**Background**

We are a welding and machine shop that builds workshop transport equipment. Customers who assemble heavy machines have aisles too tight for a six-tonne forklift to turn. They need a battery-powered automated guided vehicle that drives under a load, lifts it, carries it and sets it down.

**Goals**

- Carry 6,000 kg, on a stand or on one central foot 200 mm square.
- Travel lengthwise, sideways and diagonally, and turn on the spot.
- Run loaded at 12 m/min or more among people, and at 20 m/min or more on fenced routes. Among people, a touch must stop it before anything hard arrives.
- Raise a stand's feet by at least 60 mm. The full lift stroke may take 25 s.
- Work 8 hours on a charge, at a mean draw of 1.5 kW.
- Set its load down even with a flat battery.

**Constraints**

- Stands have two lengthwise bearers, 150 mm wide with centres 1,000 mm apart. Their undersides are 850 or 900 mm above the floor. Nothing else hangs below 1,300 mm, and the legs leave 2.5 m clear.
- Floors are dry and indoors, with one wheel's place up to 5 mm out of plane. Routes are marked with magnetic tape.
- Existing charging stations touch two flat side contacts, 44 mm apart and centred 227 mm above the floor, at up to 100 A.
- The customer's 3.2 t crane must lift the whole vehicle for service.
- The vehicle must suit assessment to ISO 3691-4.
- We build 20 a year, at a works cost of at most 75,000 euros each.
- We can drill a large weldment, but can't mill one longer than about 700 mm.

---

**What six tonnes does to four wheels**

I estimate the vehicle itself at 2,100 kg. Each of four wheels then carries (6,000 + 2,100) × 9.81 / 4 = 19.9 kN. The lift must raise the payload and the deck, about 65 kN.

A rigid frame would rock on three wheels where the floor is 5 mm out, so the wheels need springs. With equal springs, one wheel 5 mm high changes each spring by only a quarter of that, 1.25 mm.

**Moving sideways without steering**

Four steered drive wheels would roll more easily. They would also need four slewing bearings and four more servo axes, and would have to turn before each change of direction. The cost limit decides for Mecanum wheels: four motors give every direction.

The wheel is 445 mm across and 220 wide, with eight rollers at 45 degrees. The next roller takes over 112 mm from a roller's middle, and the barrel ends at 115, so there is little overlap. The barrel is 93 mm across. Its steel core narrows from 48 to 38 mm toward the ends, which leaves more tread at the hand-over.

If one roller carried everything at the hand-over, one of its bearings would see about 19.5 kN. A full-complement needle cup has a static rating near 59 kN, three times that. A drawn cup needs that threefold margin, and a caged one for the same seat has only about 33 kN. A floor 5 mm out adds about 5 kN to the wheel and cuts the margin to 2.4, so the next roller's share at the hand-over has to be worked out.

Wheel plates are milled aluminium, and one plate turned over serves both faces of a wheel. Cores are turned, and the polyurethane treads are cured on them in a two-part mould.

**Torque at the wheel**

I assume 3 % rolling resistance: 79.5 kN × 0.03 × 0.2225 m / 4 = 133 N m a wheel. Diagonally, two wheels do all the work and need 133 × √2 = 188 each. A steady limit of 180 N m would miss that, so the drives are limited to 250 steady, a third above the need, because the 3 % is only assumed, and to 540 peak. A bought 1.5 kW servo motor gives 4.8 N m, or 336 through 70:1 before losses, so the limit protects the reducer, which is rated at 290. At 25 m/min the motor turns at about 1,250 rpm of its 3,000.

The floor force wanders 73 mm to each side of the wheel's middle. The bearing housing therefore reaches into the wheel, and the outer tapered bearing sits almost under the middle. The hollow 60/42 mm shaft still bends at its shoulder: 19.9 kN × 69 mm / 16,100 mm³ = 85 MPa, reversing every turn. At 250 N m of drive, the rollers' side thrust adds up to 16 MPa. The shaft is 42CrMo4, with an R1.5 fillet ground in one with the seat. That is the largest fillet the bearing's corner clears. Its notch about doubles the stress, so the fatigue strength must be calculated before release. A floating spline keeps wheel load out of the reducer.

**Precision in small pieces, tolerance in the big ones**

We can't mill the frame, so the milled faces that each wheel needs go into a drive module with a 605 mm top plate. The carrier slides on two profile rails with four blocks, between milled seats. The overhanging wheel loads the blocks in pairs: 19.9 kN × 243 / 160 mm = 30 kN, or 15 kN each. Two disc spring stacks per wheel allow 10 mm up and 10 down from the empty height.

Four M20 bolts and two dowels hold each module under a 20 mm drive pad. At the worst contact point the inner bolts share 19.9 × 235.5 / 185 = 25 kN.

The frame is mainly S355 plate, 6 and 8 mm, cut by laser, and its long and cross walls interlock by half slots. Castings would need patterns that 20 vehicles a year can't repay. Threads and dowel holes are made after welding. Pads, gussets and seats are flat with through holes, so one shape turned over fits all four corners.

**Lifting from the corners**

A central scissor would take the battery's place, and an off-centre load would twist it. Four screw jacks would need four gearboxes, and either shafts through the battery bay or four synchronised motors. Four hydraulic cylinders fed by one pump suit the cost limit better. They stand on the drive pads, close to the wheels and nearly under the stand's bearers.

A 63 mm bore gives 12,470 mm² over four pistons, so 65 kN needs 52 bar. At 7.5 L/min the deck rises at 10 mm/s. A gear flow divider shares the oil, and an encoder at each corner stops the lift at 8 mm of difference. Holding valves keep the deck up. A hand pump lowers it when the battery is flat.

The stroke is 200 mm, with the deck top from 785 to 985. That passes under the low stand and lifts the high one.

**Guides that can't fight each other**

The pads stay as welded, perhaps 3 mrad out of level. Rigid guides would bind, so each cylinder has a ball at both ends and carries no side load. Four 60 mm hardened posts in bronze bushes take that. Each post hangs in the deck by a collar with 0.5 mm of float, and its housing is tightened last, at half stroke.

Because of the float, one post may take all the braking force: 6,630 kg × 1.15 m/s² = 7.6 kN. It then bends at 7.6 kN × 244 mm / 21,200 mm³ = 87 MPa.

**A deck that opens**

The deck is a welded grid of 8 mm beams under an 8 mm top. A 920 × 1,170 hatch opens over the battery. The single central foot stands on this hatch, so it has five ribs, 110 mm deep, and rests on 20 mm ledges along the two sides where the ribs end. Small hatches reach the cylinder bolts and the M20 hoist threads.

A pleated skirt of coated fabric closes the gap below the deck. It pumps air as the deck moves, so one door has 30 slots, 8 mm wide.

**Stopping before it hurts**

Two laser scanners on diagonal corners look around the body, and pressure-sensitive bumpers back them up. From 15 m/min, with 50 ms of delay and 1.15 m/s², the vehicle would stop in 12.5 + 27 = 40 mm. The bumpers give 43. That would leave only 3 to trip one, so the safety controller holds the speed among people to 12 m/min, which takes 10 + 17 = 27 mm and leaves 16, or 14 at the charging contacts, which stand out 2 mm more than a side bumper's rail. Diagonally only two wheels brake, at 1.15 / √2 = 0.81 m/s², which takes 10 + 25 = 35 mm, so a bumper at a corner must give 35 + 16 = 51. From 25 m/min the vehicle needs 96 mm, so a key reserves that speed for fenced routes.

That key stands out 41.5 mm from the control door. A bumper on the skin itself would only guard what stands out 55 − 27 − 16 = 12 mm, so each end bumper sits on a 30 mm aluminium bar. That raises the 12 to 42, and makes the vehicle 2,170 mm long. The deck's selector knobs stand out 31.5 mm, so they are over the control door, behind the same bumper.

**Power, leads and hoses**

The 51.2 V, 300 Ah battery sits in the middle, with the pump at one end and the controls at the other. Trays along its bay carry hoses below and signals above, and the drives' power leads run under the lower tray. Leads to the doors and the deck hang in loops long enough for the full movement. The charging contacts are nickel-plated copper bars on a laminate plate.

Motors, reducers, bearings, rails, springs, hydraulics and most controls are bought. Skins and doors are 3 mm sheet, cut by laser and folded where needed.

**Assembly and service**

Frame and deck are welded, drilled and painted. Complete modules go in from below, then guides and cylinders, skins, electrics, doors and skirt. The deck follows by crane, then its hatches. A motor comes out inward through a covered window in the long wall, and the control plate through its door.

**Check against the brief**

- Payload 6,000 kg: to be tested. With all of it on the central foot, I estimate 260 MPa in the hatch, against a yield of 355.
- All directions: met by the wheel layout, with like hands on the diagonals.
- Speed: 12 m/min among people and 25 on fenced routes, where 20 are asked, met by calculation: even diagonally the motors turn at 1,770 rpm of 3,000. Long loaded diagonals need 188 of the 250 N m, and are to be tested.
- Stop on touch: 27 of 43 mm at the bumpers, or 35 on a diagonal, to be tested. Missed at the corners, where the end bumpers' aluminium bars end bare too, beside the wheels, where the side bumpers' 630 mm don't reach, at a carried stand's legs, which stand outside the bumpers, and at the pendant's plug, which stands out 58 mm above a side bumper. Only the scanners guard these places. They look about 590 mm above the floor, over low obstacles, the pendant's cord hangs in the view of one, and a carried stand's legs stand in the view of both. Bumpers must run on round corners and wheels, ahead of the corners' stop buttons and lamps, and come off for wheel service. A carried stand's legs need safety edges as deep as the corners' bumpers, joined to the stop chain by contacts that close as the deck lifts the stand, and the pendant's socket must be sunk into the body, with the cord stowed out of view.
- Raising the feet: 985 − 900 − 4 of spring sink − 3 of tread squeeze = 78 mm against 60, met. Full stroke in 20 s against 25, met.
- Shift: 15.4 kWh / 1.5 kW = 10 h against 8, with all of a new battery's energy. At 80 % of it 8.2 h remain, so the shift is met by calculation, but the maker must confirm that much usable energy over the battery's life.
- Flat battery: met, by hand pump, which moves 1.2 L at about 30 bar for the full stroke.
- Stands: 65 mm clear under the low one, met lengthwise. Width is 2,110 mm over the bumpers and about 2,190 with the pendant's cord plugged in, of 2,500, met. The antennas stand 32 mm outside the bearers, so a wide flat load can't lie over them. With the deck down they reach about 950 mm and would strike the bearers on the way in sideways with their side leading, so they must move off the deck.
- Floor: 1.25 mm of spring movement adds about 5 kN to a wheel; to be tested.
- Tape: sensors hang 26 mm above the floor, or about 19 under full load, so debris is a risk, and brushes must be added ahead of them. Reading is to be tested.
- Charging contacts: met when empty, at 44 and 227 mm. The 100 A are met by rating, with 25 mm² lugs, a 125 A fuse and a 200 A contactor. A full load lowers them by about 7 mm, so charging loaded is to be tested.
- Crane: 2.1 t estimated, to be weighed. The frame then hangs from the deck by the lift's end stops, which is to be tested.
- ISO 3691-4: to be assessed, with the gaps in touch protection as the main risk.
- Cost: not costed, so the 75,000 euros still need quotes and shop hours to show them. Four motors, one pump, flat plates and repeated modules serve it.

The treads work hard: I estimate 15 to 20 % squeeze at rated load. They and the shaft's fillet need endurance tests first. The vent slots must stay free, or the skirt may bulge into the scanners' view.

**To do next**

The model that follows doesn't have the missing touch protection, the tape sensors' brushes or the antennas' new place yet, and the first three steps hold up its release:

1. Design the missing touch protection, fit the scanners' fields to a carried stand, and test both.
2. Measure the stop from 12 m/min, diagonally too.
3. Calculate the fatigue strength at the shaft's fillet, and the rollers' shares at the hand-over.
4. Drive long loaded diagonals.

design.py (build123d, millimetres) builds the pieces and their assembly, and ends with product, the parts list, where each made piece names the folder of its shop programs. Its other words: bodies: what moves as one, the first standing still; joins: how the copies of a body hold; joints: a tree, each at 0 in the pose drawn; stops: copies that meet at the end of a range; couples: gears, screws, belts and cables; rolls: how it runs on the floor; springs: their two ends; cables: drawn only; order: each copy with the way it comes from, and how far; show: about six seconds of the product at work; along: threaded on before the wire is fixed; slings: cloth or cord fast to two bodies; carries: the load of its use; yearly: how many are made in a year; spec: the ratings, loads, sizes and flows of such a product; drives: what moves each axis; tools: tool points with their payload; tolerances: datums, sizes and fits that matter, by piece. Part 1 of 5:

FILE: design.py
"""Six-tonne lifting AGV: a welded frame on four sprung Mecanum drives, under a hydraulically lifted deck."""

import math
from collections import defaultdict
from functools import cache

from build123d import *


# Body. On upright pieces X runs to the right as seen from outside, Y is the height and Z points outward.
HALF = 1000
BODY_CORNER = 100
BODY_LOW, BODY_TOP = 70, 565
SKIN = 3
SKIN_FLANGE = 20
SEAM, SEAM_GAP = 867, 1
SKIN_SCREW_ROWS = (148, 345, 542)
SIDE_SCREWS, END_SCREWS, CORNER_SCREW = (290, 830), (335, 840), 880
TOP_SCREW_LINE, TOP_SIDE_SCREWS, TOP_END_SCREWS = 960, (290, 630, 870), (310, 700)
ARCH_R, ARCH_LIP = 238, 22
DOOR_LOW, DOOR_TOP, DOOR_GAP = 146, 508, 2
SIDE_DOOR, END_DOOR = 255, 305  # half widths
HINGE_ROWS, HINGE_SCREW, HINGE_PIN_OUT = (198, 448), 12, 4.5
DOOR_SWINGS, LOCK_TURN = (171, 172, 180, 180), 90  # each door swings until it lies back, or what it carries meets the body
LOCK_IN, LOCK_HEIGHT = 55, 327
VENT, VENT_PITCH, VENT_COUNT, VENT_HEIGHT = (120, 8), (140, 16), (3, 10), 408  # the pump door's slots, too narrow for a finger
END_HATCH = (-663, -458, 155, 487)
END_HATCH_SCREWS = [(x, y) for x in (-648, -473) for y in (172, 321, 470)]
PANEL_HOLE, SENSOR_HOLE = 22.5, 18.5  # 22 mm operators to IEC 60947-5-1, M18 sensors
STOP_HEIGHT, LAMP_HEIGHT = 462, 361
ALARM_AT, ALARM_D, ALARM_SCREW = (0, 425), 66, 31
SOCKET_AT, SOCKET_SCREW = (106, 426), 11.5
DOCK_SENSORS = ((-89, 345), (89, 345))
CHARGE_HEIGHT, CHARGE_PLATE, CHARGE_SCREW = 227, (222, 96, 10), 44
CHARGE_RAMP, CHARGE_GROOVE = (70, 7), (12, 2)  # where each end's ramp starts, and its slope; width and depth
BAR, BAR_PITCH, BAR_SCREW, BAR_SUNK = (128, 18, 6), 44, 48, 2
PILLAR, PILLAR_HOLE = (6.6, 14, 13), 14.5  # bore, outside and length
SCREEN_AT, SCREEN, SCREEN_CUT, SCREEN_SCREW = (-92, 333), (204, 145, 8), (170, 115), (93, 64)
KEY_AT, START_AT, RESET_AT, MODE_AT = (65, 391), (130, 391), (195, 391), ((65, 331), (130, 331))
SERVICE_SOCKETS = ((65, 279), (110, 279), (165, 279))
BUMPER_HEIGHT, BUMPER_OUT, BUMPER_TALL = 97, 55, 48
SIDE_BUMPER, END_BUMPER = 630, 1730
BUMPER_BAR = (40, 30)  # height and thickness; it brings an end bumper's rail out past the control door's key
SIDE_BUMPER_SCREWS, END_BUMPER_SCREWS = (180,), (200, 700)
GUIDE_SENSOR, GUIDE_SENSOR_SCREW, GUIDE_SENSOR_HEIGHT, GUIDE_SENSOR_OUT = (250, 24, 15), 115, 38, 925
SCANNER_OUT, SCANNER_SCREW = 1313, 20  # along the diagonal
HOOD_BACK, HOOD_FRONT, HOOD_FOOT, HOOD_WIDE, HOOD_TALL, HOOD_SCREW = 1257, 1349, 1290, 70, 78, (1279, 20)

# Frame
WALL, FLOOR, RAIL, PAD = 8, 6, 6, 20
PLAY = 0.4  # in the half slots where plates cross
WALL_OUT = HALF - SKIN
WALL_IN = WALL_OUT - WALL
FLOOR_TOP, RAIL_LOW = BODY_LOW + FLOOR, BODY_TOP - SKIN - RAIL
LONG_WALL, CROSS_WALL = 350, 240  # inner faces
SIDE_FRAME, END_WALL, POST_FROM = 310, 893, 800
DOOR_LAP = 30  # the lock's cam closes behind it
RAIL_IN, RAIL_OUT, RAIL_SPLIT = 880, 993, 803
PAD_OUT, STRINGER_IN = 772, 752
TAB_LONG, TAB_THICK, GUIDE_SENSOR_LEAD = 260, 6, 880
FLOOR_GROMMET, HOOD_GROMMET = (24, FLOOR), (9, 2 * SKIN + RAIL)  # hole and length
WALL_GROMMET, HARNESS_AT = (24, WALL), (915, 360)
MOTOR_WINDOW, MOTOR_COVER, COVER_SCREW = (80, 140, 405), (125, 115, 425), (110, 15)  # half width, bottom and top; from the middle and from the edge
MOTOR_LEADS = {"phases": (15, 385), "encoder": (0, 345), "brake": (-18, 385)}  # from the axle toward the nearer end, and height
JACK_PAD, JACK_AT, TOW_HOLE, TOW_AT = (80, 60, 10), (945, 325), 26, (880, 880)

# Mecanum wheel. Z is the axle, pointing outward.
WHEEL_D, WHEEL_WIDE, WHEELBASE, TRACK = 445, 220, 1110, 1780
WHEEL_PHASE = 5.5
AXLE_HEIGHT = WHEEL_D / 2
ROLLERS, ROLLER_SLANT, ROLLER_CIRCLE = 8, 45, 176
PLATE_D, PLATE_IN, PLATE_OUT, PLATE_CHAMFER = 430, 75, WHEEL_WIDE / 2, 6
RECESS_D, RECESS_DEEP = 270, 6
CAP_D, CAP_THICK, CAP_CIRCLE = 258, 2, 208
NUT_POCKET_D, NUT_SEAT = 40, 132  # along the roller's axis, from its middle
ROLLER_SEAT, POCKET_CORNER = 121, 3
ROLLER_POCKETS = ((27.5, ROLLER_SEAT), (32, 117), (36.5, 112), (44, 98))  # radius and floor of each step
HUB_D, HUB_SPIGOT_D, HUB_SPIGOT, HUB_HOLLOW_D, HUB_WEB = 244, 180, 10, 156, (40, 70)
HUB_WASHER = (104, 4)
HUB_BOLT_CIRCLE, HUB_BOLT_SUNK, HUB_THREAD_DEEP, HUB_DOWEL_DEEP = 212, 11, 26, 18
TYRE_HALF, TYRE_CHAMFER, TREAD_RELIEF = 115, 1.5, 0.5  # the next roller takes over at 112, where the tread's arc is lower by the relief
EASE_FROM, EASE = 95, 1.5  # the ends fall away by so much more, which keeps the load off the bond's edge
CORE_HALF, CORE_D, CORE_END_D, CORE_BELLY, CORE_NECK, CORE_BORE = 117, 48, 38, 30, 90, 28
SPACER_D, SPACER_BORE, SPACER_FACE = 26, 21, 25
AXLE_HOLE, AXLE_D, AXLE_HALF, AXLE_BODY = 20, 19.98, 150, 131
NEEDLE_CUP, NEEDLE_RING = (25, 32, 20), 26.5  # HN 2520, full complement: bore, outside and width; its inner ring's length
THRUST_D, THRUST_WASHER, DUST_SHIELD = 39.7, 1, 0.5  # NTA-1625, which stays inside the plate's rim; the outer washer is picked from 0.5 to 1.5 thick to fill the room between the plates
AXLE_WASHER = (13, 24, 3)  # EN 14399-6; it stays inside the plate's rim
CUP_PRESS, HUB_PLAY, HOUSING_PLAY = 0.04, 0.15, 0.04  # off the bearing cups' seats and the two spigots

# Drive module, in the wheel's axes
WHEEL_BEARING, OUTER_BEARING, INNER_BEARING = (60, 95, 23, 17.5), 4, -120  # 32012, and its cones' back faces
CONE_CORNER = 1.5  # of the cone's bore, and the largest fillet that it clears
SHAFT_HEAD_D, SHAFT_HEAD, SHAFT_SPIGOT_D, SHAFT_BOLT_CIRCLE = 100, (6, 40), 56, 78
SHAFT_THREAD_END, SHAFT_END, SHAFT_BORE, SHAFT_SPLINED_TO = -136, -160, 42, -105
LOCKNUT, LOCKNUT_SLOT = (60, 73, 80, 11), (7, 3)  # KM12: thread, face, outside and height; width and depth
TAB_WASHER, TAB_TEETH, TAB_TOOTH, TAB_KEY = (86, 1.5), 17, 6, (8, 27.5)  # MB12: outside and thickness; its key's width and reach from the axis
KEYWAY = (8.2, 27, INNER_BEARING + 2)  # for that key: width, floor from the axis, and its full width's end
SPLINE_TEETH, SPLINE_MIDDLE, SPLINE_SHAFT, SPLINE_SOCKET, SPLINE_PLAY = 24, 30.6, (29.2, 31.7), (29.5, 32.2), 0.05  # DIN 5480 32 x 1.25: diameters, and play on each flank
SEAL, SEAL_AT = (100, 120, 12), 10
HOUSING_D, HOUSING_FLANGE_D, HOUSING_FLANGE, HOUSING_SPIGOT_D, HOUSING_BOLT_CIRCLE = 140, 190, 20, 135, 165
SLAB, THICK = 25, 24  # module plates, as rolled and at their milled seats
CARRIER_FRONT = -150
CARRIER_BACK = CARRIER_FRONT - THICK
CARRIER_HALF, CARRIER_SHOULDER, CARRIER_LOW, CARRIER_RECESS = 195, 245, -110, 12
REDUCER_PILOT, REDUCER_BOLT_CIRCLE, REDUCER_LONG, RATIO = 80, 100, 130, 70
MOTOR_FACE = CARRIER_BACK - REDUCER_LONG
MOTOR_SQUARE, MOTOR_PILOT, MOTOR_BOLT_CIRCLE, MOTOR_SHAFT = 130, 110, 145, 22
MOTOR_LONG, BRAKE_LONG, ENCODER_LONG = 124, 34, 30
SLIDE_X, SLIDE_TALL, SLIDE_BLOCKS, BLOCK_SCREW, BLOCK_THREAD = 150, 45, (-50, 110), 20, 10  # size 30 profile rail
BLOCK_SCREW_SUNK = (15, 3)
RAIL_SHOULDER, BLOCK_SHOULDER, REDUCER_SEAT_D = SLIDE_X - 14.1, SLIDE_X - 30.1, 118
BLOCK_SEAT, RAIL_SEAT, RAIL_SEAT_CORNER, RAIL_SEAT_END = 63, 32, 11, 195  # the seats stop short of the welds of lugs and top plate
SLIDE_RAIL, SLIDE_RAIL_SCREWS = (-120, 180), (-90, -10, 70, 150)
RAIL_PLATE_FRONT = CARRIER_BACK - SLIDE_TALL
RAIL_PLATE_HALF, RAIL_PLATE_LOW, RAIL_PLATE_SLOT = 190, -125, 76
TOOLING_HOLES = [(-100, -95), (100, -95), (-50, 170), (50, 170)]
GUSSET_X, GUSSET, GUSSET_LOW = 105, 20, -65
MODULE_TOP, TOP_PLATE_LONG, TOP_PLATE_FRONT, TOP_PLATE_BACK = 454, 605, -145, -365
TOP_PLATE_LOW = MODULE_TOP - SLAB - AXLE_HEIGHT
MODULE_BOLTS = [(s * x, z) for x, z in ((222.5, -162.5), (272.5, -347.5)) for s in (-1, 1)]
MODULE_DOWELS, DOWEL_D, DOWEL_SLOT = [(s * 272.5, -252.5) for s in (-1, 1)], 16, (20, 16.2)
SPRING_X, SPRING_Z, SPRING_D, POST_D = 272.5, -170, 50, 25
DROOP, TRAVEL = 10, 10  # from the empty ride height; the full load sinks it by 4, and the stop is met at 41 kN a wheel
SPRING_LONG, SPRING_SEAT = 126, (25.5, 54, 3)
LUG_THICK, LUG_WIDE = 25, 64
LUG_LOW = TOP_PLATE_LOW - SPRING_LONG - 2 * SPRING_SEAT[2] - LUG_THICK
POST_STUB, POST_PLAIN, POST_THREAD_END, POST_LONG, POST_FLATS, POST_FLAT_LONG = 22, 149, 208, 222, 17, 12

# Deck
DECK_LOW, DECK_TOP, DECK_CORNER, STROKE, UNDER_STAND = 865, 985, 85, 200, 115
DECK_PLATE, RIM, RIM_FLANGE, SOFFIT = 8, 4, 30, 5
HATCH, HATCH_SCREW_IN, HATCH_GAP = (920, 1170), 16, 1.5
SMALL_HATCH, LIFT_AT = (195, 185), (750, 455)
SWITCH_PLATE, SWITCH_PLATE_HEIGHT, SWITCH_PITCH, SWITCH_HEIGHT, SWITCH_SCREW = (290, 94), 919, 50, 916, (134, 39)
ANTENNAS = ((715, -618, -5), (812, -618, 10))  # x, y, lean
PENDANT_AT, PENDANT_TURN, PENDANT = (-222, -915), 62, (130, 75, 30)
COIL_LINE = [(-245, -1045, 910), (-222, -1062, 815), (-190, -1078, 700), (-152, -1092, 587), (-100, -1108, 487), (-48, -1120, 440), (-6, -1125, 428)]
COIL_R, COIL_TURNS = 6.5, 62
BEAM, LONG_BEAMS, CROSS_BEAMS = 8, (594, 800), (474, 636, 864)
BEAM_LOW, BEAM_TOP = DECK_LOW + SOFFIT, DECK_TOP - DECK_PLATE
LEDGE, LONG_LEDGE, LEDGE_WIDE = 8, 20, 45
STIFFENERS, STIFFENER, STIFFENER_END = (-360, -180, 0, 180, 360), (846, 110), (150, 40)  # length and depth of each rib, and of its tapered ends
HATCH_BOSS, PRY_NOTCH, PRY_AT = (8, 30, 15), (20, 3), 50
SEAT, SEAT_X, SEAT_FROM, HOIST_AT = 25, (335, 880), 395, (792, 491)

# Lift
GUIDE_AT, GUIDE_D, GUIDE_LOW = (380, 440), 60, 425
GUIDE_HOUSING_D, GUIDE_FLANGE_D, GUIDE_FLANGE, GUIDE_BOLT_CIRCLE, GUIDE_BOLT_HOLE, GUIDE_BORE = 90, 140, 24, 116, 12, 64
BUSH_D, BUSH_LONG, STOP_DISC = 70, 60, (120, 12)
GREASE_HEIGHT, GUIDE_THREAD_DEEP = 585, 32
COLLAR_HOLE, COLLAR_FLOAT, COLLAR_LIFT, COLLAR_FLANGE, COLLAR_BORE = 25, 0.5, 1, (44, 8), 17
DISC_GAP = 3  # the pistons end the stroke; the discs are a catch behind them
GUIDE_POST_LOW, GUIDE_POST_TOP = GUIDE_LOW - DISC_GAP, DECK_LOW - COLLAR_LIFT
CYLINDER_D, CYLINDER_BORE, ROD_D, CYLINDER_FLANGE, CYLINDER_BOLT, CYLINDER_LOW, CYLINDER_TOP = 76, 63, 45, (130, 32), 50, 225, 560
CYLINDER_STROKE, CYLINDER_HOLE = STROKE + 5, 90
BARREL_BALL, BARREL_SOCKET, BARREL_PIVOT = 104, (120, 40), 28  # the socket's outside and height, and the ball's middle, above the pad
ROD_BALL, ROD_NECK, ROD_PIVOT, ROD_HEAD, ROD_THROAT, ROD_THREAD = 48, 30, 66, (72, 90), 32, 36  # the ball's middle, below the deck
PORT_HEIGHT, ROD_PORT_HEIGHT = CYLINDER_LOW + 20, CYLINDER_TOP - 28
PAD_TOP = MODULE_TOP + PAD
LIMIT_HEIGHTS, LIMIT_GAP = (GUIDE_POST_LOW, GUIDE_POST_LOW - STOP_DISC[1] - STROKE), 3  # each switch sees the disc's edge just before the stroke ends
HEIGHT_SENSOR_AT = (555, 440)

# Skirt: the pleats close up toward the bottom under their own weight.
SKIRT_OUT, SKIRT_CORNER, FABRIC, FOLD_R, PLEAT = 918, 94, 0.5, 1.5, 46
RIDGES = (583, 603, 632, 670, 717, 775, 847)
SKIRT_LIP, STRIP, STRIP_WIDE = 20, 3, 16
SKIRT_SCREWS, SKIRT_CORNER_SCREWS = (145, 435, 725), (45,)

# Electrics and hydraulics
BATTERY, BATTERY_FEET = (420, 480, 430), (170, 255)
TRAY, TRAY_HEIGHTS, TRAY_SCREW = (2 * CROSS_WALL - 20, 72, 38, 18), (283, 440), (210, 28)  # length, width, back and lip; one for hoses and power, one for signals
DRIVE, DRIVE_HEIGHT = (200, 130, 55), 190
BACKPLATE_OUT, BACKPLATE_HALF, BACKPLATE_LOW, BACKPLATE_TOP, BACKPLATE_THICK = 830, 270, 110, 430, 5  # it passes through the control door
BACKPLATE_TAB, BACKPLATE_SCREW_IN = (243, 250), 15  # the tabs' inner and lower edge
BOARD, BOARD_AT, BOARD_THICK, BOARD_SPACER = (170, 80), (130, 350), 1.6, 10
BOARD_TERMINALS = [(-62, -30), *[(20 * k - 50, 32) for k in range(6)], (32, -30)]  # supply, six outputs, inputs
BOARD_HOLES = [(2, 0), *[(x, y) for x in (-80, 80) for y in (-24, 24)]]
# Units with two ears: place, then length, width and height.
FLOOR_UNITS = {"Flow divider": ((-760, -190), (200, 80, 90)), "Brake valve": ((-760, -108), (100, 40, 50)), "Return manifold": ((-760, 190), (140, 40, 40))}  # behind the pump door
BAY_UNITS = {"Main fuse": ((10, -500), (100, 44, 40)), "Isolator": ((65, -670), (90, 130, 70)), "Control fuse": ((170, -790), (50, 24, 30)),  # behind the charging door
             "Charge fuse": ((-130, -500), (70, 30, 35)), "Charge contactor": ((-130, -640), (90, 60, 80)), "Charging socket": ((-50, -800), (90, 110, 45))}
FAR_BAY_UNITS = {"Main contactor": BAY_UNITS["Charge contactor"], "Second contactor": (BAY_UNITS["Isolator"][0], (90, 60, 80)),  # behind the side door, on the same holes
                 "Distribution block": ((-20, -790), (200, 70, 45))}
PLATE_UNITS = {"Vehicle controller": ((-130, 350), (200, 110, 60)), "Safety relay": ((-194, 190), (110, 100, 75)),
               "Converter": ((-12, 190), (180, 100, 55)), "Radio": ((170, 190), (100, 80, 35)), "Diode module": ((40, 272), (60, 40, 35))}
JUNCTION, JUNCTION_AT = (180, 40, 26), (128, -930)  # one behind each door
EAR, EAR_THICK = 16, 4
PACK_AT, PACK_FEET = (-540, 0), (41, 95)


def both(*values):
    return [sign * v for v in values for sign in (-1, 1)]


def grid(xs, ys):
    return [(x, y) for x in xs for y in ys]


def around(centre, dx, dy):
    return grid((centre[0] - dx, centre[0] + dx), (centre[1] - dy, centre[1] + dy))


def circle_of(diameter, count, start=0):
    turns = [math.radians(start + k * 360 / count) for k in range(count)]
    return [(diameter / 2 * math.cos(a), diameter / 2 * math.sin(a)) for a in turns]


def diagonal(half, corner):
    """How far the cut corner of a square lies from its middle."""
    return (2 * half - corner) / math.sqrt(2)


def octagon(half, corner):
    quarter = [(half, half - corner), (half - corner, half)]
    return [p for k in range(4) for p in [(x, y) if k == 0 else (-y, x) if k == 1 else (-x, -y) if k == 2 else (y, -x) for x, y in quarter]]


MITRE = math.tan(math.radians(22.5))
UP = (Align.CENTER, Align.CENTER, Align.MIN)
DOWN = (Align.CENTER, Align.CENTER, Align.MAX)


def blank(x0, x1, y0, y1, radius=0, mode=Mode.ADD):
    """Sketch feature: a rectangle given by its edges."""
    with Locations(((x0 + x1) / 2, (y0 + y1) / 2)):
        RectangleRounded(abs(x1 - x0), abs(y1 - y0), radius, mode=mode) if radius else Rectangle(abs(x1 - x0), abs(y1 - y0), mode=mode)


def window(x0, x1, y0, y1, radius=0):
    blank(x0, x1, y0, y1, radius, Mode.SUBTRACT)


def holes(diameter, points):
    """Sketch feature: round holes. A hole at a screw's major diameter is tapped."""
    with Locations(*points):
        Circle(diameter / 2, mode=Mode.SUBTRACT)


def bores(diameter, points, z0, z1):
    """Part feature: holes along Z between two levels."""
    with Locations(*[(x, y, min(z0, z1)) for x, y in points]):
        Cylinder(diameter / 2, abs(z1 - z0), align=UP, mode=Mode.SUBTRACT)


def studs(diameter, points, z0, z1):
    with Locations(*[(x, y, min(z0, z1)) for x, y in points]):
        Cylinder(diameter / 2, abs(z1 - z0), align=UP)


def blind_taps(size, pitch, points, face, way, deep):
    """Part feature: blind threads, with the tap drill's run-on and point under them."""
    core = (size - pitch) / 2
    with BuildPart(mode=Mode.PRIVATE) as cutter:
        revolve(half_section((0, 0), (size / 2, 0), (size / 2, way * deep), (core, way * deep), (core, way * (deep + 3 * pitch)), (0, way * (deep + 3 * pitch + 0.36 * core))), Axis.Z)
    with Locations(*[(x, y, face) for x, y in points]):
        add(cutter.part, mode=Mode.SUBTRACT)


def countersinks(size, points, top):
    """Part feature: clearance holes sunk for ISO 10642 heads."""
    with Locations(*[(x, y, top) for x, y in points]):
        CounterSinkHole(0.55 * size, 1.12 * size, counter_sink_angle=90)


def half_section(*points):
    """The (radius, z) outline of a turned piece."""
    with BuildSketch(Plane.XZ) as section:
        Polygon(*points, align=None)
    return section.sketch


def hexagon(across_flats, z):
    with BuildSketch(Plane.XY.offset(z)) as section:
        RegularPolygon(across_flats / 2, 6, major_radius=False)
    return section.sketch


def folded(plane, middle, thickness, radius):
    """The section of a sheet whose middle follows the points, bent to an inside radius at each."""
    with BuildLine(mode=Mode.PRIVATE) as line:
        FilletPolyline(*middle, radius=radius + thickness / 2)
    rim, edges = line.wire(), []
    aside = lambda edge, t, side: edge @ t + Vector(0, 0, side * thickness / 2).cross(edge % t)
    run = rim.order_edges()
    for side in (-1, 1):
        for edge in run:
            a, m, b = (aside(edge, t, side) for t in (0, 0.5, 1))
            edges.append(Edge.make_line(a, b) if edge.geom_type == GeomType.LINE else Edge.make_three_point_arc(a, m, b))
    edges += [Edge.make_line(aside(edge, t, -1), aside(edge, t, 1)) for edge, t in ((run[0], 0), (run[-1], 1))]
    with BuildSketch(plane) as section:
        make_face(edges)
    return section.sketch


def mitred(half, out, inward):
    """A side of an octagon seen from above: it narrows by 22.5 degrees at each end, from z = out inward."""
    with BuildSketch(Plane.ZX) as plan:
        Polygon((out, -half - out * MITRE), (out, half + out * MITRE), (-inward, half - inward * MITRE), (-inward, -half + inward * MITRE), align=None)
    return plan.sketch


# ---------------------------------------------------------------- Standard parts
# size: head diameter, head height, key
CAP_HEADS = {3: (5.5, 3, 2.5), 4: (7, 4, 3), 5: (8.5, 5, 4), 6: (10, 6, 5), 8: (13, 8, 6), 10: (16, 10, 8), 12: (18, 12, 10), 16: (24, 16, 14), 20: (30, 20, 17)}
BUTTON_HEADS = {3: (5.7, 1.65, 2), 4: (7.6, 2.2, 2.5), 5: (9.5, 2.75, 3), 6: (10.5, 3.3, 4)}
SUNK_KEYS = {4: 2.5, 5: 3, 6: 4, 8: 5}
SCREWS = {
    "Wheel plate screw, thread lock": ("ISO4762", 10, 40), "Hub screw, thread lock": ("ISO4762", 12, 50), "Housing screw, thread lock": ("ISO4762", 12, 40),
    "Reducer screw, thread lock": ("ISO4762", 10, 30), "Motor screw, thread lock": ("ISO4762", 8, 25), "Rail screw, thread lock": ("ISO4762", 8, 30),
    "Module bolt, thread lock": ("ISO4762", 20, 40), "Deck bolt, thread lock": ("ISO4762", 20, 50), "Cylinder screw, thread lock": ("ISO4762", 12, 50),
    "Guide screw, thread lock": ("ISO4762", 10, 40), "Stop disc screw, thread lock": ("ISO4762", 16, 35), "Foot screw, thread lock": ("ISO4762", 6, 12),
    "Unit screw, thread lock": ("ISO4762", 5, 10), "Bumper screw, thread lock": ("ISO4762", 6, 20), "End bumper screw, thread lock": ("ISO4762", 6, 50), "Skin screw, thread lock": ("ISO7380", 5, 10),
    "Sensor screw, thread lock": ("ISO7380", 5, 20), "Skirt screw, thread lock": ("ISO7380", 4, 12), "Small screw": ("ISO7380", 3, 6),
    "Hatch screw, thread lock": ("ISO10642", 8, 16), "Hinge screw, thread lock": ("ISO10642", 4, 12), "Charging screw, thread lock": ("ISO10642", 5, 20),
    "Contact stud": ("ISO10642", 6, 30), "Switch plate screw, thread lock": ("ISO7380", 4, 8), "Hood screw, thread lock": ("ISO7380", 5, 12),
    "Collar screw, thread lock": ("ISO4762", 16, 60), "Drive screw, thread lock": ("ISO4762", 5, 16),
}


@cache
def make_screw(name):
    standard, size, length = SCREWS[name]
    r = size / 2
    shank = [(0, -length), (0.8 * r, -length), (r, -length + 0.2 * r)]
    if standard == "ISO4762":
        head, top, key = CAP_HEADS[size]
        outline = [(r, 0), (head / 2, 0), (head / 2, 0.9 * top), (0.45 * head, top), (0, top)]
    elif standard == "ISO7380":
        head, top, key = BUTTON_HEADS[size]
        outline = [(r, 0), (head / 2, 0), (head / 2, 0.15 * top), (0.45 * head, 0.4 * top), (0.21 * head, top), (0, top)]
    else:
        top, key = 0, SUNK_KEYS[size]
        outline = [(r, -0.62 * size), (1.12 * size, 0), (0, 0)]
    with BuildPart() as screw:
        revolve(half_section(*shank, *outline), Axis.Z)
        extrude(hexagon(key, top), -0.5 * key, mode=Mode.SUBTRACT)
    return screw.part


@cache
def make_nut(size, across_flats, tall):
    with BuildPart() as nut:
        extrude(hexagon(across_flats, 0), tall)
        edge = 0.06 * across_flats
        revolve(half_section((size / 2, 0), (across_flats / 2, 0), (0.6 * across_flats, 1.3 * edge), (0.6 * across_flats, tall - 1.3 * edge), (across_flats / 2, tall), (size / 2, tall)), Axis.Z, mode=Mode.INTERSECT)
    return nut.part


@cache
def make_axle_nut():
    with BuildPart() as nut:
        add(make_nut(12, 18, 10.8))
        revolve(half_section((6, 10.8), (8.45, 10.8), (8.45, 13), (7.2, 14.4), (6, 14.4)), Axis.Z)
    return nut.part


@cache
def make_washer(hole, outside, thick):
    with BuildPart() as washer:
        with BuildSketch():
            Circle(outside / 2)
            holes(hole, [(0, 0)])
        extrude(amount=thick)
    return washer.part


@cache
def make_dowel(diameter, length):
    r, lead = diameter / 2, diameter / 10
    with BuildPart() as dowel:
        revolve(half_section((0, 0), (r - lead, 0), (r, lead), (r, length - lead), (r - lead, length), (0, length)), Axis.Z)
    return dowel.part


def raceway(bearing):
    """The large and small radius of a tapered bearing's raceway."""
    return bearing[1] * 0.455, bearing[1] * 0.4


@cache
def make_cone(bearing):
    """Inner ring and rollers of a tapered roller bearing, standing on its back face."""
    bore, outside, width, cup = bearing
    large, small = raceway(bearing)
    rib = bore / 2 + (outside - bore) / 5
    with BuildPart() as cone:
        revolve(half_section((bore / 2, CONE_CORNER), (bore / 2 + CONE_CORNER, 0), (rib, 0), (rib, (width - cup) / 2), (large, width - cup - 0.2), (large, width - cup),
                             (small, width), (bore / 2, width)), Axis.Z)
    return cone.part


@cache
def make_cup(bearing):
    bore, outside, width, cup = bearing
    large, small = raceway(bearing)
    with BuildPart() as ring:
        revolve(half_section((large + 0.03, width - cup), (outside / 2, width - cup), (outside / 2, width - 0.6), (outside / 2 - 0.6, width), (small + 0.03, width)), Axis.Z)
    return ring.part


@cache
def make_needle_cup():
    """What turns with a roller: drawn cup and needles, thrust washer, thrust cage and dust shield. z = 0 is the core's end."""
    # They are drawn as one solid
    (bore, outside, wide), cage, thrust = NEEDLE_CUP, ROLLER_SEAT - THRUST_WASHER - CORE_HALF - 0.03, THRUST_D / 2 + 0.15
    shield = [(thrust + DUST_SHIELD, 0), (thrust + DUST_SHIELD, cage + DUST_SHIELD), (thrust, cage + DUST_SHIELD), (thrust, cage)]
    with BuildPart() as cup:
        revolve(half_section((bore / 2 + 0.02, -wide), (outside / 2 - 0.6, -wide), (outside / 2, 0.6 - wide), (outside / 2, 0), *shield, (bore / 2 + 0.02, cage)), Axis.Z)
    return cup.part


@cache
def make_needle_ring():
    """What is clamped on the axle: inner ring and outer thrust washer. z = 0 is the plate's seat."""
    # They are drawn as one solid
    bore, race, end = AXLE_HOLE / 2, NEEDLE_CUP[0] / 2, -THRUST_WASHER - NEEDLE_RING
    with BuildPart() as ring:
        revolve(half_section((bore, 0), (THRUST_D / 2, 0), (THRUST_D / 2, -THRUST_WASHER), (race, -THRUST_WASHER), (race, end), (bore, end)), Axis.Z)
    return ring.part


# ---------------------------------------------------------------- Mecanum wheel
def roller_place(k, hand):
    """The middle of roller k, with Z along its axle. hand: 1 for the left wheel of a side, -1 for the right."""
    return Rot(0, 0, k * 360 / ROLLERS) * Pos(ROLLER_CIRCLE, 0, 0) * Rot(-hand * ROLLER_SLANT, 0, 0)


def tread_point(turn):
    """(radius, z) of the point of a roller that touches the floor when the wheel has turned so far past it."""
    turn, slant = math.radians(turn), math.radians(ROLLER_SLANT)
    drop = WHEEL_D / 2 - ROLLER_CIRCLE / math.cos(turn)
    along = drop * math.sin(turn) * math.sin(slant)
    return math.sqrt(drop ** 2 - along ** 2), ROLLER_CIRCLE * math.tan(turn) / math.sin(slant) + along


TYRE_R = tread_point(0)[0]
HAND_OVER_R, HAND_OVER = tread_point(180 / ROLLERS)
TREAD_DROP = TYRE_R - HAND_OVER_R + TREAD_RELIEF
TREAD_ARC = (HAND_OVER ** 2 + TREAD_DROP ** 2) / (2 * TREAD_DROP)
CAP_SCREWS = circle_of(CAP_CIRCLE, 4, 45)
HUB_BOLTS = circle_of(HUB_BOLT_CIRCLE, ROLLERS, 180 / ROLLERS)
HUB_DOWEL = (HUB_BOLT_CIRCLE / 2, 0)
SHAFT_BOLTS = circle_of(SHAFT_BOLT_CIRCLE, 6, 30)
RECESS_FLOOR = PLATE_OUT - RECESS_DEEP
SPACER_HALF = ROLLER_SEAT - THRUST_WASHER - NEEDLE_RING
CUP_SEAT, CUP_SEAT_D = CORE_HALF - NEEDLE_CUP[2] - 0.5, NEEDLE_CUP[1] - CUP_PRESS


def tread_radius(z):
    eased = EASE * (max(abs(z) - EASE_FROM, 0) / (TYRE_HALF - EASE_FROM)) ** 2
    return TYRE_R - TREAD_ARC + math.sqrt(TREAD_ARC ** 2 - z ** 2) - eased


@cache
def make_wheel_plate(hand):
    """Serves as the outer and, turned over, the inner plate of its wheel."""
    rim, bore, recess = PLATE_D / 2, HUB_SPIGOT_D / 2, RECESS_D / 2
    with BuildPart(mode=Mode.PRIVATE) as pockets:
        for radius, floor in ROLLER_POCKETS:  # open to the rim, so that a roller drops in
            with BuildPart():
                with BuildSketch(Plane.XY.offset(floor)):
                    with Locations((40, 0)):
                        SlotCenterToCenter(80, 2 * radius)
                step = extrude(amount=-80)
                fillet(step.edges().group_by(Axis.Z)[-1], POCKET_CORNER)
        studs(AXLE_HOLE, [(0, 0)], ROLLER_SEAT, NUT_SEAT)
        studs(NUT_POCKET_D, [(0, 0)], NUT_SEAT, NUT_SEAT + 60)
    with BuildPart() as plate:
        revolve(half_section((bore + 0.5, PLATE_IN), (rim, PLATE_IN), (rim, PLATE_OUT - PLATE_CHAMFER), (rim - PLATE_CHAMFER, PLATE_OUT), (recess + RECESS_DEEP, PLATE_OUT),
                             (recess, RECESS_FLOOR), (bore, RECESS_FLOOR), (bore, PLATE_IN + 0.5)), Axis.Z)
        bores(11, HUB_BOLTS, PLATE_IN, RECESS_FLOOR)
        bores(18, HUB_BOLTS, RECESS_FLOOR - HUB_BOLT_SUNK, RECESS_FLOOR)
        bores(10, [HUB_DOWEL], PLATE_IN, RECESS_FLOOR)
        blind_taps(5, 0.8, CAP_SCREWS, RECESS_FLOOR, -1, 12)
        with Locations(*[roller_place(k, hand) for k in range(ROLLERS)]):
            add(pockets.part, mode=Mode.SUBTRACT)
    return plate.part


HUB_END = PLATE_IN + HUB_SPIGOT


@cache
def make_hub():
    rim, spigot, hollow, bore = HUB_D / 2, (HUB_SPIGOT_D - HUB_PLAY) / 2, HUB_HOLLOW_D / 2, SHAFT_SPIGOT_D / 2
    side = [(hollow, HUB_END), (spigot - 1, HUB_END), (spigot, HUB_END - 1), (spigot, PLATE_IN), (rim, PLATE_IN)]
    with BuildPart() as hub:
        revolve(half_section(*side, *[(r, -z) for r, z in reversed(side)], (hollow, HUB_WEB[0]), (bore + 1, HUB_WEB[0]), (bore, HUB_WEB[0] + 1), (bore, HUB_WEB[1]), (hollow, HUB_WEB[1])), Axis.Z)
        bores(13.5, SHAFT_BOLTS, *HUB_WEB)
        for way in (-1, 1):
            blind_taps(10, 1.5, HUB_BOLTS, way * PLATE_IN, -way, HUB_THREAD_DEEP)
            bores(10, [HUB_DOWEL], way * PLATE_IN, way * (PLATE_IN - HUB_DOWEL_DEEP))
    return hub.part


@cache
def make_hub_washer():
    """Spreads the screws' load on the aluminium, and closes the hollow shaft."""
    with BuildPart() as washer:
        with BuildSketch():
            Circle(HUB_WASHER[0] / 2)
            holes(13.5, SHAFT_BOLTS)
        extrude(amount=HUB_WASHER[1])
    return washer.part


@cache
def make_hub_cap():
    with BuildPart() as cap:
        with BuildSketch():
            Circle(CAP_D / 2)
            holes(5.5, CAP_SCREWS)
        extrude(amount=CAP_THICK)
    return cap.part


CORE_OUTLINE = [(CORE_END_D / 2, CORE_HALF), (CORE_END_D / 2, CORE_NECK), (CORE_D / 2, CORE_BELLY)]


@cache
def make_roller_core():
    """Its ends are slim, so that the tread stays thick where the next roller takes over. The barrel is grit-blasted and primed; it bends at 95 MPa under the rated load."""
    seat = CUP_SEAT_D / 2
    end = [(CORE_BORE / 2, CUP_SEAT), (seat, CUP_SEAT), (seat, CORE_HALF - 0.5), (seat + 0.5, CORE_HALF), *CORE_OUTLINE]
    with BuildPart() as core:
        revolve(half_section(*end, *[(r, -z) for r, z in reversed(end)]), Axis.Z)
    return core.part


@cache
def make_tyre():
    """The barrel that keeps the wheel's outline round. Its tread is 22.5 thick in the middle and 10 at the hand-over; the rated load squeezes it by 15 to 20 % at 7 to 9 MPa."""
    edge = (tread_radius(TYRE_HALF - TYRE_CHAMFER), TYRE_HALF - TYRE_CHAMFER)
    end = [edge, (edge[0] - TYRE_CHAMFER, TYRE_HALF), (CORE_END_D / 2 - 2, TYRE_HALF)]
    with BuildPart() as tyre:
        with BuildSketch(Plane.XZ):
            with BuildLine():
                Polyline(*end, *[(r, -z) for r, z in reversed(end)])
                for low, high in ((-edge[1], -EASE_FROM), (-EASE_FROM, EASE_FROM), (EASE_FROM, edge[1])):
                    ThreePointArc(*[(tread_radius(z), z) for z in (low, (low + high) / 2, high)])
            make_face()
        revolve(axis=Axis.Z)
        add(make_roller_core(), mode=Mode.SUBTRACT)
    return tyre.part


SPACER_END = [(SPACER_BORE / 2, SPACER_HALF - 0.3), (SPACER_BORE / 2 + 0.3, SPACER_HALF), (SPACER_FACE / 2, SPACER_HALF), (SPACER_D / 2, SPACER_HALF - (SPACER_D - SPACER_FACE) / 2)]


@cache
def make_roller_spacer():
    """The axle's nuts, at 30 N m, clamp plates, inner rings and spacer solid. It is faced to suit its roller, for 0.05 of end play."""
    with BuildPart() as spacer:
        revolve(half_section(*SPACER_END, *[(r, -z) for r, z in reversed(SPACER_END)]), Axis.Z)
    return spacer.part


@cache
def make_roller_axle():
    end = [(0, AXLE_HALF), (4.8, AXLE_HALF), (6, AXLE_HALF - 1.2), (6, AXLE_BODY + 4), (4.7, AXLE_BODY + 4), (4.7, AXLE_BODY), (AXLE_D / 2 - 0.5, AXLE_BODY), (AXLE_D / 2, AXLE_BODY - 0.5)]
    with BuildPart() as axle:
        revolve(half_section(*end, *[(r, -z) for r, z in reversed(end)]), Axis.Z)
    return axle.part


# ---------------------------------------------------------------- Drive module
HOUSING_BOLTS = circle_of(HOUSING_BOLT_CIRCLE, 6)
REDUCER_BOLTS = circle_of(REDUCER_BOLT_CIRCLE, 4, 45)
MOTOR_BOLTS = circle_of(MOTOR_BOLT_CIRCLE, 4, 45)
BLOCK_SCREWS = [p for centre in grid(both(SLIDE_X), SLIDE_BLOCKS) for p in around(centre, BLOCK_SCREW, BLOCK_SCREW)]
RAIL_SCREWS = grid(both(SLIDE_X), SLIDE_RAIL_SCREWS)
SPRING_POSTS = [(x, SPRING_Z) for x in both(SPRING_X)]
SHAFT_OUTSIDE = [(SHAFT_SPIGOT_D / 2 - 1, SHAFT_HEAD[1] + 10), (SHAFT_SPIGOT_D / 2 - 0.015, SHAFT_HEAD[1] + 9), (SHAFT_SPIGOT_D / 2 - 0.015, SHAFT_HEAD[1]),
                 (SHAFT_HEAD_D / 2, SHAFT_HEAD[1]), (SHAFT_HEAD_D / 2, SHAFT_HEAD[0] + 2), (SHAFT_HEAD_D / 2 - 1, SHAFT_HEAD[0]), (36, SHAFT_HEAD[0]), (36, OUTER_BEARING),
                 (30, OUTER_BEARING), (30, SHAFT_THREAD_END + 2), (28, SHAFT_THREAD_END), (28, SHAFT_END + 1), (27, SHAFT_END)]
SHAFT_RELIEF = (INNER_BEARING + 4, INNER_BEARING - 1, 28.4)


def spline_outline(root_d, tip_d, play=0):
    """The teeth of the reducer's shaft or, with play, the gaps that take them."""
    # The involute flanks are drawn straight
    half = lambda d: (math.pi * SPLINE_MIDDLE / SPLINE_TEETH / 2 + 2 * play + (SPLINE_MIDDLE - d) * math.tan(math.radians(30))) / d
    flanks = [(d / 2, 2 * math.pi * k / SPLINE_TEETH + side * half(d)) for k in range(SPLINE_TEETH) for d, side in ((root_d, -1), (tip_d, -1), (tip_d, 1), (root_d, 1))]
    return [(r * math.cos(turn), r * math.sin(turn)) for r, turn in flanks]


SOCKET_R = SPLINE_SOCKET[0] / 2
SOCKET_BORE = [(SOCKET_R + 2, SHAFT_END), (SOCKET_R, SHAFT_END + 2), (SOCKET_R, SHAFT_SPLINED_TO)]


@cache
def make_wheel_shaft():
    """The greased spline floats, so that the reducer's bearings take torque only. The outer cone's shoulder bends at every turn, so its fillet is ground in one with the seat."""
    with BuildPart() as shaft:
        revolve(half_section(*SHAFT_OUTSIDE, *SOCKET_BORE, (SHAFT_BORE / 2, SHAFT_SPLINED_TO), (SHAFT_BORE / 2, SHAFT_OUTSIDE[0][1])), Axis.Z)
        seat_edges = shaft.edges().filter_by(GeomType.CIRCLE).filter_by(lambda edge: math.isclose(2 * edge.radius, WHEEL_BEARING[0]))
        fillet(seat_edges.sort_by(Axis.Z)[-1], CONE_CORNER)
        high, low, root = SHAFT_RELIEF
        revolve(half_section((root, low), (31, low), (31, high), (root, high)), Axis.Z, mode=Mode.SUBTRACT)
        blind_taps(12, 1.75, SHAFT_BOLTS, SHAFT_HEAD[1], -1, 23)
        wide, floor, end = KEYWAY
        with BuildSketch(Plane.YZ.offset(floor)):
            with Locations((0, SHAFT_END)):
                SlotCenterToCenter(2 * (end - SHAFT_END), wide, rotation=90)
        extrude(amount=wide, mode=Mode.SUBTRACT)
        with BuildSketch(Plane.XY.offset(SHAFT_END)):
            Polygon(*spline_outline(*SPLINE_SOCKET, SPLINE_PLAY), align=None)
        extrude(amount=SHAFT_SPLINED_TO - SHAFT_END, mode=Mode.SUBTRACT)
    return shaft.part


HOUSING_NOSE, HOUSING_END, HOUSING_SPIGOT_R = SEAL_AT + SEAL[2], CARRIER_FRONT - 5, (HOUSING_SPIGOT_D - HOUSING_PLAY) / 2
HOUSING_OUTSIDE = [(HOUSING_D / 2 - 1, HOUSING_NOSE), (HOUSING_D / 2, HOUSING_NOSE - 1), (HOUSING_D / 2, CARRIER_FRONT + HOUSING_FLANGE), (HOUSING_FLANGE_D / 2, CARRIER_FRONT + HOUSING_FLANGE),
                   (HOUSING_FLANGE_D / 2, CARRIER_FRONT), (HOUSING_SPIGOT_R, CARRIER_FRONT), (HOUSING_SPIGOT_R, HOUSING_END + 1), (HOUSING_SPIGOT_D / 2 - 1, HOUSING_END)]
CUP_R, HOUSING_BORE = (WHEEL_BEARING[1] - CUP_PRESS) / 2, 82
HOUSING_FRONT_BORE = [(SEAL[1] / 2 + 1, HOUSING_NOSE), (SEAL[1] / 2, HOUSING_NOSE - 1), (SEAL[1] / 2, SEAL_AT), (55, SEAL_AT), (55, 2), (CUP_R + 1, 2), (CUP_R, 1),
                      (CUP_R, OUTER_BEARING - WHEEL_BEARING[2]), (HOUSING_BORE / 2, OUTER_BEARING - WHEEL_BEARING[2])]
HOUSING_BACK_BORE = [(60, HOUSING_END), (60, CARRIER_FRONT + 8), (CUP_R + 1, CARRIER_FRONT + 8), (CUP_R + 1, INNER_BEARING), (CUP_R, INNER_BEARING + 2),
                     (CUP_R, INNER_BEARING + WHEEL_BEARING[2]), (HOUSING_BORE / 2, INNER_BEARING + WHEEL_BEARING[2])]


@cache
def make_bearing_housing():
    with BuildPart() as housing:
        revolve(half_section(*HOUSING_OUTSIDE, *HOUSING_BACK_BORE, *reversed(HOUSING_FRONT_BORE)), Axis.Z)
        bores(13.5, HOUSING_BOLTS, CARRIER_FRONT, CARRIER_FRONT + HOUSING_FLANGE)
    return housing.part


@cache
def make_shaft_seal():
    lip, outside, wide = SEAL[0] / 2, SEAL[1] / 2, SEAL[2]
    with BuildPart() as seal:
        revolve(half_section((outside, 0), (outside, wide), (lip + 2, wide), (lip - 0.3, 4), (lip + 1.5, 2), (lip + 4, wide - 3), (outside - 2.5, wide - 3), (outside - 2.5, 0)), Axis.Z)
    return seal.part


@cache
def make_locknut():
    (bore, face_d, outside, tall), (wide, deep) = LOCKNUT, LOCKNUT_SLOT
    with BuildPart() as nut:
        revolve(half_section((bore / 2, 0), (face_d / 2, 0), (outside / 2, 2), (outside / 2, tall), (bore / 2, tall)), Axis.Z)
        with PolarLocations(outside / 2, 4):
            Box(2 * deep, wide, 3 * tall, mode=Mode.SUBTRACT)
    return nut.part


@cache
def make_tab_washer():
    """Its key lies in the shaft's keyway, and one of its teeth is bent into a slot of the nut."""
    # The other teeth are drawn flat
    (outside, thick), (key, reach), bore, root = TAB_WASHER, TAB_KEY, LOCKNUT[0] / 2 + 0.1, LOCKNUT[2] / 2 - LOCKNUT_SLOT[1] + 0.1
    with BuildPart() as washer:
        with BuildSketch():
            Circle(LOCKNUT[1] / 2)
            with PolarLocations(outside / 2, TAB_TEETH - 1, 360 / TAB_TEETH, 360 - 360 / TAB_TEETH):
                Rectangle(outside / 2 - bore, TAB_TOOTH, align=(Align.MAX, Align.CENTER))
            holes(2 * bore, [(0, 0)])
            blank(reach, root + thick, -key / 2, key / 2)
        extrude(amount=thick)
        with BuildSketch(Plane.XY.offset(thick)):
            blank(root, root + thick, -TAB_TOOTH / 2, TAB_TOOTH / 2)
        extrude(amount=5)
    return washer.part


@cache
def make_carrier():
    """Its top edge is the bump stop; the spring lugs lie on its shoulders."""
    top = TOP_PLATE_LOW - TRAVEL
    side = [(CARRIER_HALF, CARRIER_LOW), (CARRIER_SHOULDER, LUG_LOW - 50), (CARRIER_SHOULDER, LUG_LOW), (CARRIER_HALF, LUG_LOW), (CARRIER_HALF, top)]
    with BuildPart() as carrier:
        with BuildSketch(Plane.XY.offset(THICK)):
            Polygon(*side, *[(-x, y) for x, y in reversed(side)], align=None)
            holes(REDUCER_PILOT, [(0, 0)])
            holes(9, BLOCK_SCREWS)
            holes(11, REDUCER_BOLTS)
            holes(12, HOUSING_BOLTS)
            holes(9, TOOLING_HOLES)
        extrude(amount=-SLAB)
        with BuildSketch():  # seats of blocks and reducer
            for s in (-1, 1):
                blank(s * BLOCK_SHOULDER, s * (BLOCK_SHOULDER + BLOCK_SEAT), CARRIER_LOW, top)
            Circle(REDUCER_SEAT_D / 2)
        extrude(amount=THICK - SLAB, mode=Mode.SUBTRACT)
        bores(HOUSING_SPIGOT_D, [(0, 0)], THICK - CARRIER_RECESS, THICK)
        bores(BLOCK_SCREW_SUNK[0], BLOCK_SCREWS, THICK - BLOCK_SCREW_SUNK[1], THICK)
    return carrier.part


@cache
def make_spring_lug():
    with BuildPart() as lug:
        with BuildSketch():
            blank(CARRIER_HALF - SPRING_X, 0, -LUG_WIDE / 2, LUG_WIDE / 2)
            Circle(LUG_WIDE / 2)
            holes(POST_D + 2, [(0, 0)])
        extrude(amount=LUG_THICK)
    return lug.part


@cache
def make_top_plate():
    """Y is minus the axle's Z, so that the plate lies face up."""
    flat = lambda points: [(x, -z) for x, z in points]
    with BuildPart() as plate:
        with BuildSketch():
            blank(-TOP_PLATE_LONG / 2, TOP_PLATE_LONG / 2, -TOP_PLATE_FRONT, -TOP_PLATE_BACK, 6)
            holes(20, flat(MODULE_BOLTS + SPRING_POSTS))
            holes(DOWEL_D, flat(MODULE_DOWELS))
        extrude(amount=SLAB)
    return plate.part

@cache
def make_rail_plate():
    with BuildPart() as plate:
        with BuildSketch():
            blank(-RAIL_PLATE_HALF, RAIL_PLATE_HALF, RAIL_PLATE_LOW, TOP_PLATE_LOW)
            window(-RAIL_PLATE_SLOT, RAIL_PLATE_SLOT, RAIL_PLATE_LOW - 40, RAIL_PLATE_SLOT + TRAVEL, 30)
            holes(8, RAIL_SCREWS)
            holes(9, TOOLING_HOLES)
        extrude(amount=SLAB)
        with BuildSketch(Plane.XY.offset(THICK)):  # rail seats
            for s in (-1, 1):
                blank(s * RAIL_SHOULDER, s * (RAIL_SHOULDER + RAIL_SEAT), RAIL_PLATE_LOW - RAIL_SEAT, RAIL_SEAT_END, RAIL_SEAT_CORNER)
        extrude(amount=SLAB - THICK, mode=Mode.SUBTRACT)
    return plate.part


@cache
def make_module_gusset():
    reach = RAIL_PLATE_FRONT - THICK - TOP_PLATE_BACK - 10
    with BuildPart() as gusset:
        with BuildSketch():
            Polygon((0, GUSSET_LOW), (20, GUSSET_LOW), (reach, TOP_PLATE_LOW - 40), (reach, TOP_PLATE_LOW), (12, TOP_PLATE_LOW), (0, TOP_PLATE_LOW - 12), align=None)
        extrude(amount=GUSSET)
    return gusset.part


POST_TAIL = [(8.8, -POST_LONG), (9.8, 1 - POST_LONG), (9.8, -POST_THREAD_END), (12, 2.2 - POST_THREAD_END)]


@cache
def make_spring_post():
    """An M20 stub, set in the top plate with thread lock; the hardened guide for the discs; M24 for the droop nuts; flats for a spanner."""
    r = POST_D / 2
    with BuildPart() as post:
        revolve(half_section((0, POST_STUB), (8.2, POST_STUB), (10, POST_STUB - 1.8), (10, 5), (8.2, 5), (8.2, 0), (r, 0), (r, -POST_PLAIN), (9.8, -POST_PLAIN), (9.8, -POST_PLAIN - 6),
                             (12, -POST_PLAIN - 6), *reversed(POST_TAIL), (0, -POST_LONG)), Axis.Z)
        with BuildSketch(Plane.XY.offset(-POST_LONG)):
            for s in (-1, 1):
                blank(-r, r, s * POST_FLATS / 2, s * r)
        extrude(amount=POST_FLAT_LONG, mode=Mode.SUBTRACT)
    return post.part


@cache
def make_spring_stack():
    """Sixteen nests of two discs carry the load. The thin discs on the washer above lie flat, and open when the wheel drops."""
    # The discs are drawn as one solid
    discs, thick, flat = 16, 6, 3.5 + 8 * 1.25
    rise, inner, outer = (SPRING_LONG - flat) / discs, POST_D / 2 + 0.2, SPRING_D / 2
    with BuildPart() as stack:
        outside = [p for k in range(0, discs, 2) for p in ((outer, k * rise), (outer, k * rise + thick), (inner + 2, (k + 1) * rise), (outer, (k + 2) * rise - thick))]
        revolve(half_section((inner, rise - thick), *outside, (outer, SPRING_LONG), (inner, SPRING_LONG)), Axis.Z)
    return stack.part


RAIL_SECTION = [(14, 0), (14, 9), (11, 12), (11, 17), (14, 20), (14, 24), (12, 26)]
RAIL_SCREW_SEAT = 14


@cache
def make_slide_rail():
    with BuildPart() as rail:
        with BuildSketch(Plane.XZ.offset(-SLIDE_RAIL[1])):
            Polygon(*RAIL_SECTION, *[(-x, z) for x, z in reversed(RAIL_SECTION)], align=None)
        extrude(amount=SLIDE_RAIL[1] - SLIDE_RAIL[0])
        bores(9, grid([0], SLIDE_RAIL_SCREWS), 0, 26)
        bores(14, grid([0], SLIDE_RAIL_SCREWS), RAIL_SCREW_SEAT, 26)
    return rail.part


@cache
def make_slide_block():
    groove = [(x + 0.04, z + 0.04 * (z > 25)) for x, z in RAIL_SECTION]
    with BuildPart() as block:
        with BuildSketch(Plane.XZ):
            blank(-30, 30, 6, SLIDE_TALL)
            Polygon(*groove, *[(-x, z) for x, z in reversed(groove)], align=None, mode=Mode.SUBTRACT)
        extrude(amount=48.7, both=True)
        bores(8, around((0, 0), BLOCK_SCREW, BLOCK_SCREW), SLIDE_TALL - BLOCK_THREAD, SLIDE_TALL)
    return block.part


@cache
def make_reducer_case():
    """Its mounting face is z = 0; the motor's adapter closes the far end."""
    with BuildPart() as case:
        revolve(half_section((20.03, 4), (REDUCER_PILOT / 2 - 0.5, 4), (REDUCER_PILOT / 2 - 0.01, 3.5), (REDUCER_PILOT / 2 - 0.01, 0), (57.5, 0), (57.5, -REDUCER_LONG), (MOTOR_PILOT / 2, -REDUCER_LONG),
                             (MOTOR_PILOT / 2, -REDUCER_LONG + 7), (20.03, -REDUCER_LONG + 7), (20.03, -100.03), (27.03, -100.03), (27.03, -85.97), (20.03, -85.97), (20.03, -70.03), (45.03, -70.03), (45.03, -29.97), (20.03, -29.97)), Axis.Z)
        with BuildSketch(Plane.XY.offset(-REDUCER_LONG)):
            RectangleRounded(MOTOR_SQUARE, MOTOR_SQUARE, 8)
            Circle(57, mode=Mode.SUBTRACT)
        extrude(amount=30)
        bores(10, REDUCER_BOLTS, -22, 0)
        bores(8, MOTOR_BOLTS, -REDUCER_LONG, -REDUCER_LONG + 18)
    return case.part


@cache
def make_reducer_output():
    r, end = SPLINE_SHAFT[1] / 2 + 0.1, 63
    with BuildPart() as output:
        revolve(half_section((0, end), (r - 2, end), (r, end - 2), (r, 5), (20, 5), (20, -30), (45, -30), (45, -70), (8.05, -70), (8.05, -50), (0, -50)), Axis.Z)
        with BuildSketch(Plane.XY.offset(10)):
            Circle(r + 1)
            Polygon(*spline_outline(*SPLINE_SHAFT), align=None, mode=Mode.SUBTRACT)
        extrude(amount=end, mode=Mode.SUBTRACT)
    return output.part


@cache
def make_reducer_input():
    """The sun pinion, with its bearing and a keyed socket for the motor."""
    mouth = -REDUCER_LONG + 8
    with BuildPart() as sun:
        revolve(half_section((0, -50.1), (8, -50.1), (8, -70.1), (20, -70.1), (20, -86), (27, -86), (27, -100), (20, -100), (20, mouth), (MOTOR_SHAFT / 2, mouth), (MOTOR_SHAFT / 2, mouth + 45), (0, mouth + 45)), Axis.Z)
        with BuildSketch(Plane.XY.offset(mouth)):
            blank(0, 13.8, -3, 3)
        extrude(amount=45, mode=Mode.SUBTRACT)
    return sun.part


MOTOR_PLUG, ENCODER_PLUG, PLUG_TOP = -MOTOR_LONG + 22, -MOTOR_LONG - BRAKE_LONG - 15, 88


def motor_section(z):
    """A square with its corners relieved for the flange screws."""
    with BuildSketch(Plane.XY.offset(z)) as section:
        Rectangle(MOTOR_SQUARE - 4, MOTOR_SQUARE - 4)
        with Locations(*circle_of(MOTOR_BOLT_CIRCLE + 40, 4, 45)):
            Circle(29, mode=Mode.SUBTRACT)
    return section.sketch


@cache
def make_motor_stator():
    with BuildPart() as stator:
        with BuildSketch():
            RectangleRounded(MOTOR_SQUARE, MOTOR_SQUARE, 8)
            holes(9, MOTOR_BOLTS)
        extrude(amount=-12)
        extrude(motor_section(-12), 12 - MOTOR_LONG)
        studs(MOTOR_PILOT - 0.02, [(0, 0)], 0, 5)
        with Locations((0, PLUG_TOP - 15, MOTOR_PLUG)):
            Box(60, 30, 32)
        bores(25.06, [(0, 0)], -MOTOR_LONG, 5)
        bores(77, [(0, 0)], -MOTOR_LONG + 13.95, -15.95)
    return stator.part


@cache
def make_motor_rotor():
    """Shaft with its key, magnet drum, brake disc and encoder disc."""
    r, brake, code = MOTOR_SHAFT / 2 - 0.01, -MOTOR_LONG - 8, -MOTOR_LONG - BRAKE_LONG - 10
    with BuildPart() as rotor:
        revolve(half_section((0, 50), (r - 1, 50), (r, 49), (r, 6), (12.5, 6), (12.5, -16), (38, -16), (38, -MOTOR_LONG + 14), (12.5, -MOTOR_LONG + 14), (12.5, brake), (42, brake), (42, brake - 6),
                             (6, brake - 6), (6, code), (20, code), (20, code - 2), (0, code - 2)), Axis.Z)
        with BuildSketch(Plane.XY.offset(12)):
            blank(0, 13.5, -2.99, 2.99)
        extrude(amount=34)
    return rotor.part


@cache
def make_motor_brake():
    with BuildPart() as brake:
        extrude(motor_section(-MOTOR_LONG), -BRAKE_LONG)
        bores(27, [(0, 0)], -MOTOR_LONG - BRAKE_LONG, -MOTOR_LONG)
        bores(87, [(0, 0)], -MOTOR_LONG - 14.3, -MOTOR_LONG - 7.7)
    return brake.part


@cache
def make_motor_encoder():
    front = -MOTOR_LONG - BRAKE_LONG
    with BuildPart() as encoder:
        studs(110, [(0, 0)], front, front - ENCODER_LONG)
        with Locations((0, 66, ENCODER_PLUG)):
            Box(26, 28, 24)
        bores(100, [(0, 0)], front, front - ENCODER_LONG + 4)
    return encoder.part


# ---------------------------------------------------------------- Welded frame
LONG_OUT, CROSS_OUT = LONG_WALL + WALL, CROSS_WALL + WALL
WALL_MIDDLE = (FLOOR_TOP + RAIL_LOW) / 2


def ears(centre, size):
    """Where the two screws of a bought unit stand."""
    return [(centre[0] + x, centre[1]) for x in both(size[0] / 2 + EAR / 2)]


def hinge_screws(door, side):
    """side: -1 the leaves on the body, 1 the leaves on the door."""
    return [(-door - DOOR_GAP / 2 + side * HINGE_SCREW, row + dy) for row in HINGE_ROWS for dy in both(HINGE_SCREW)]


def bumper_holes(screws):
    holes(6.6, grid(both(*screws), [BUMPER_HEIGHT]))
    holes(13, [(0, BUMPER_HEIGHT)])


DRIVE_SCREWS = ears((0, DRIVE_HEIGHT), DRIVE)
COVER_SCREWS = grid(both(COVER_SCREW[0]), (MOTOR_COVER[1] + COVER_SCREW[1], MOTOR_COVER[2] - COVER_SCREW[1]))
WALL_BUSHES = [(s * x, y) for x, y in ((LIFT_AT[0], PORT_HEIGHT), HARNESS_AT) for s in (-1, 1)]  # hoses and corner harness
BACKPLATE_SCREWS = grid(both(BACKPLATE_HALF - BACKPLATE_SCREW_IN), (BACKPLATE_TAB[1] + BACKPLATE_SCREW_IN, BACKPLATE_TOP - BACKPLATE_SCREW_IN))
TRAY_SCREWS = grid(both(TRAY_SCREW[0]), [z + TRAY_SCREW[1] for z in TRAY_HEIGHTS])
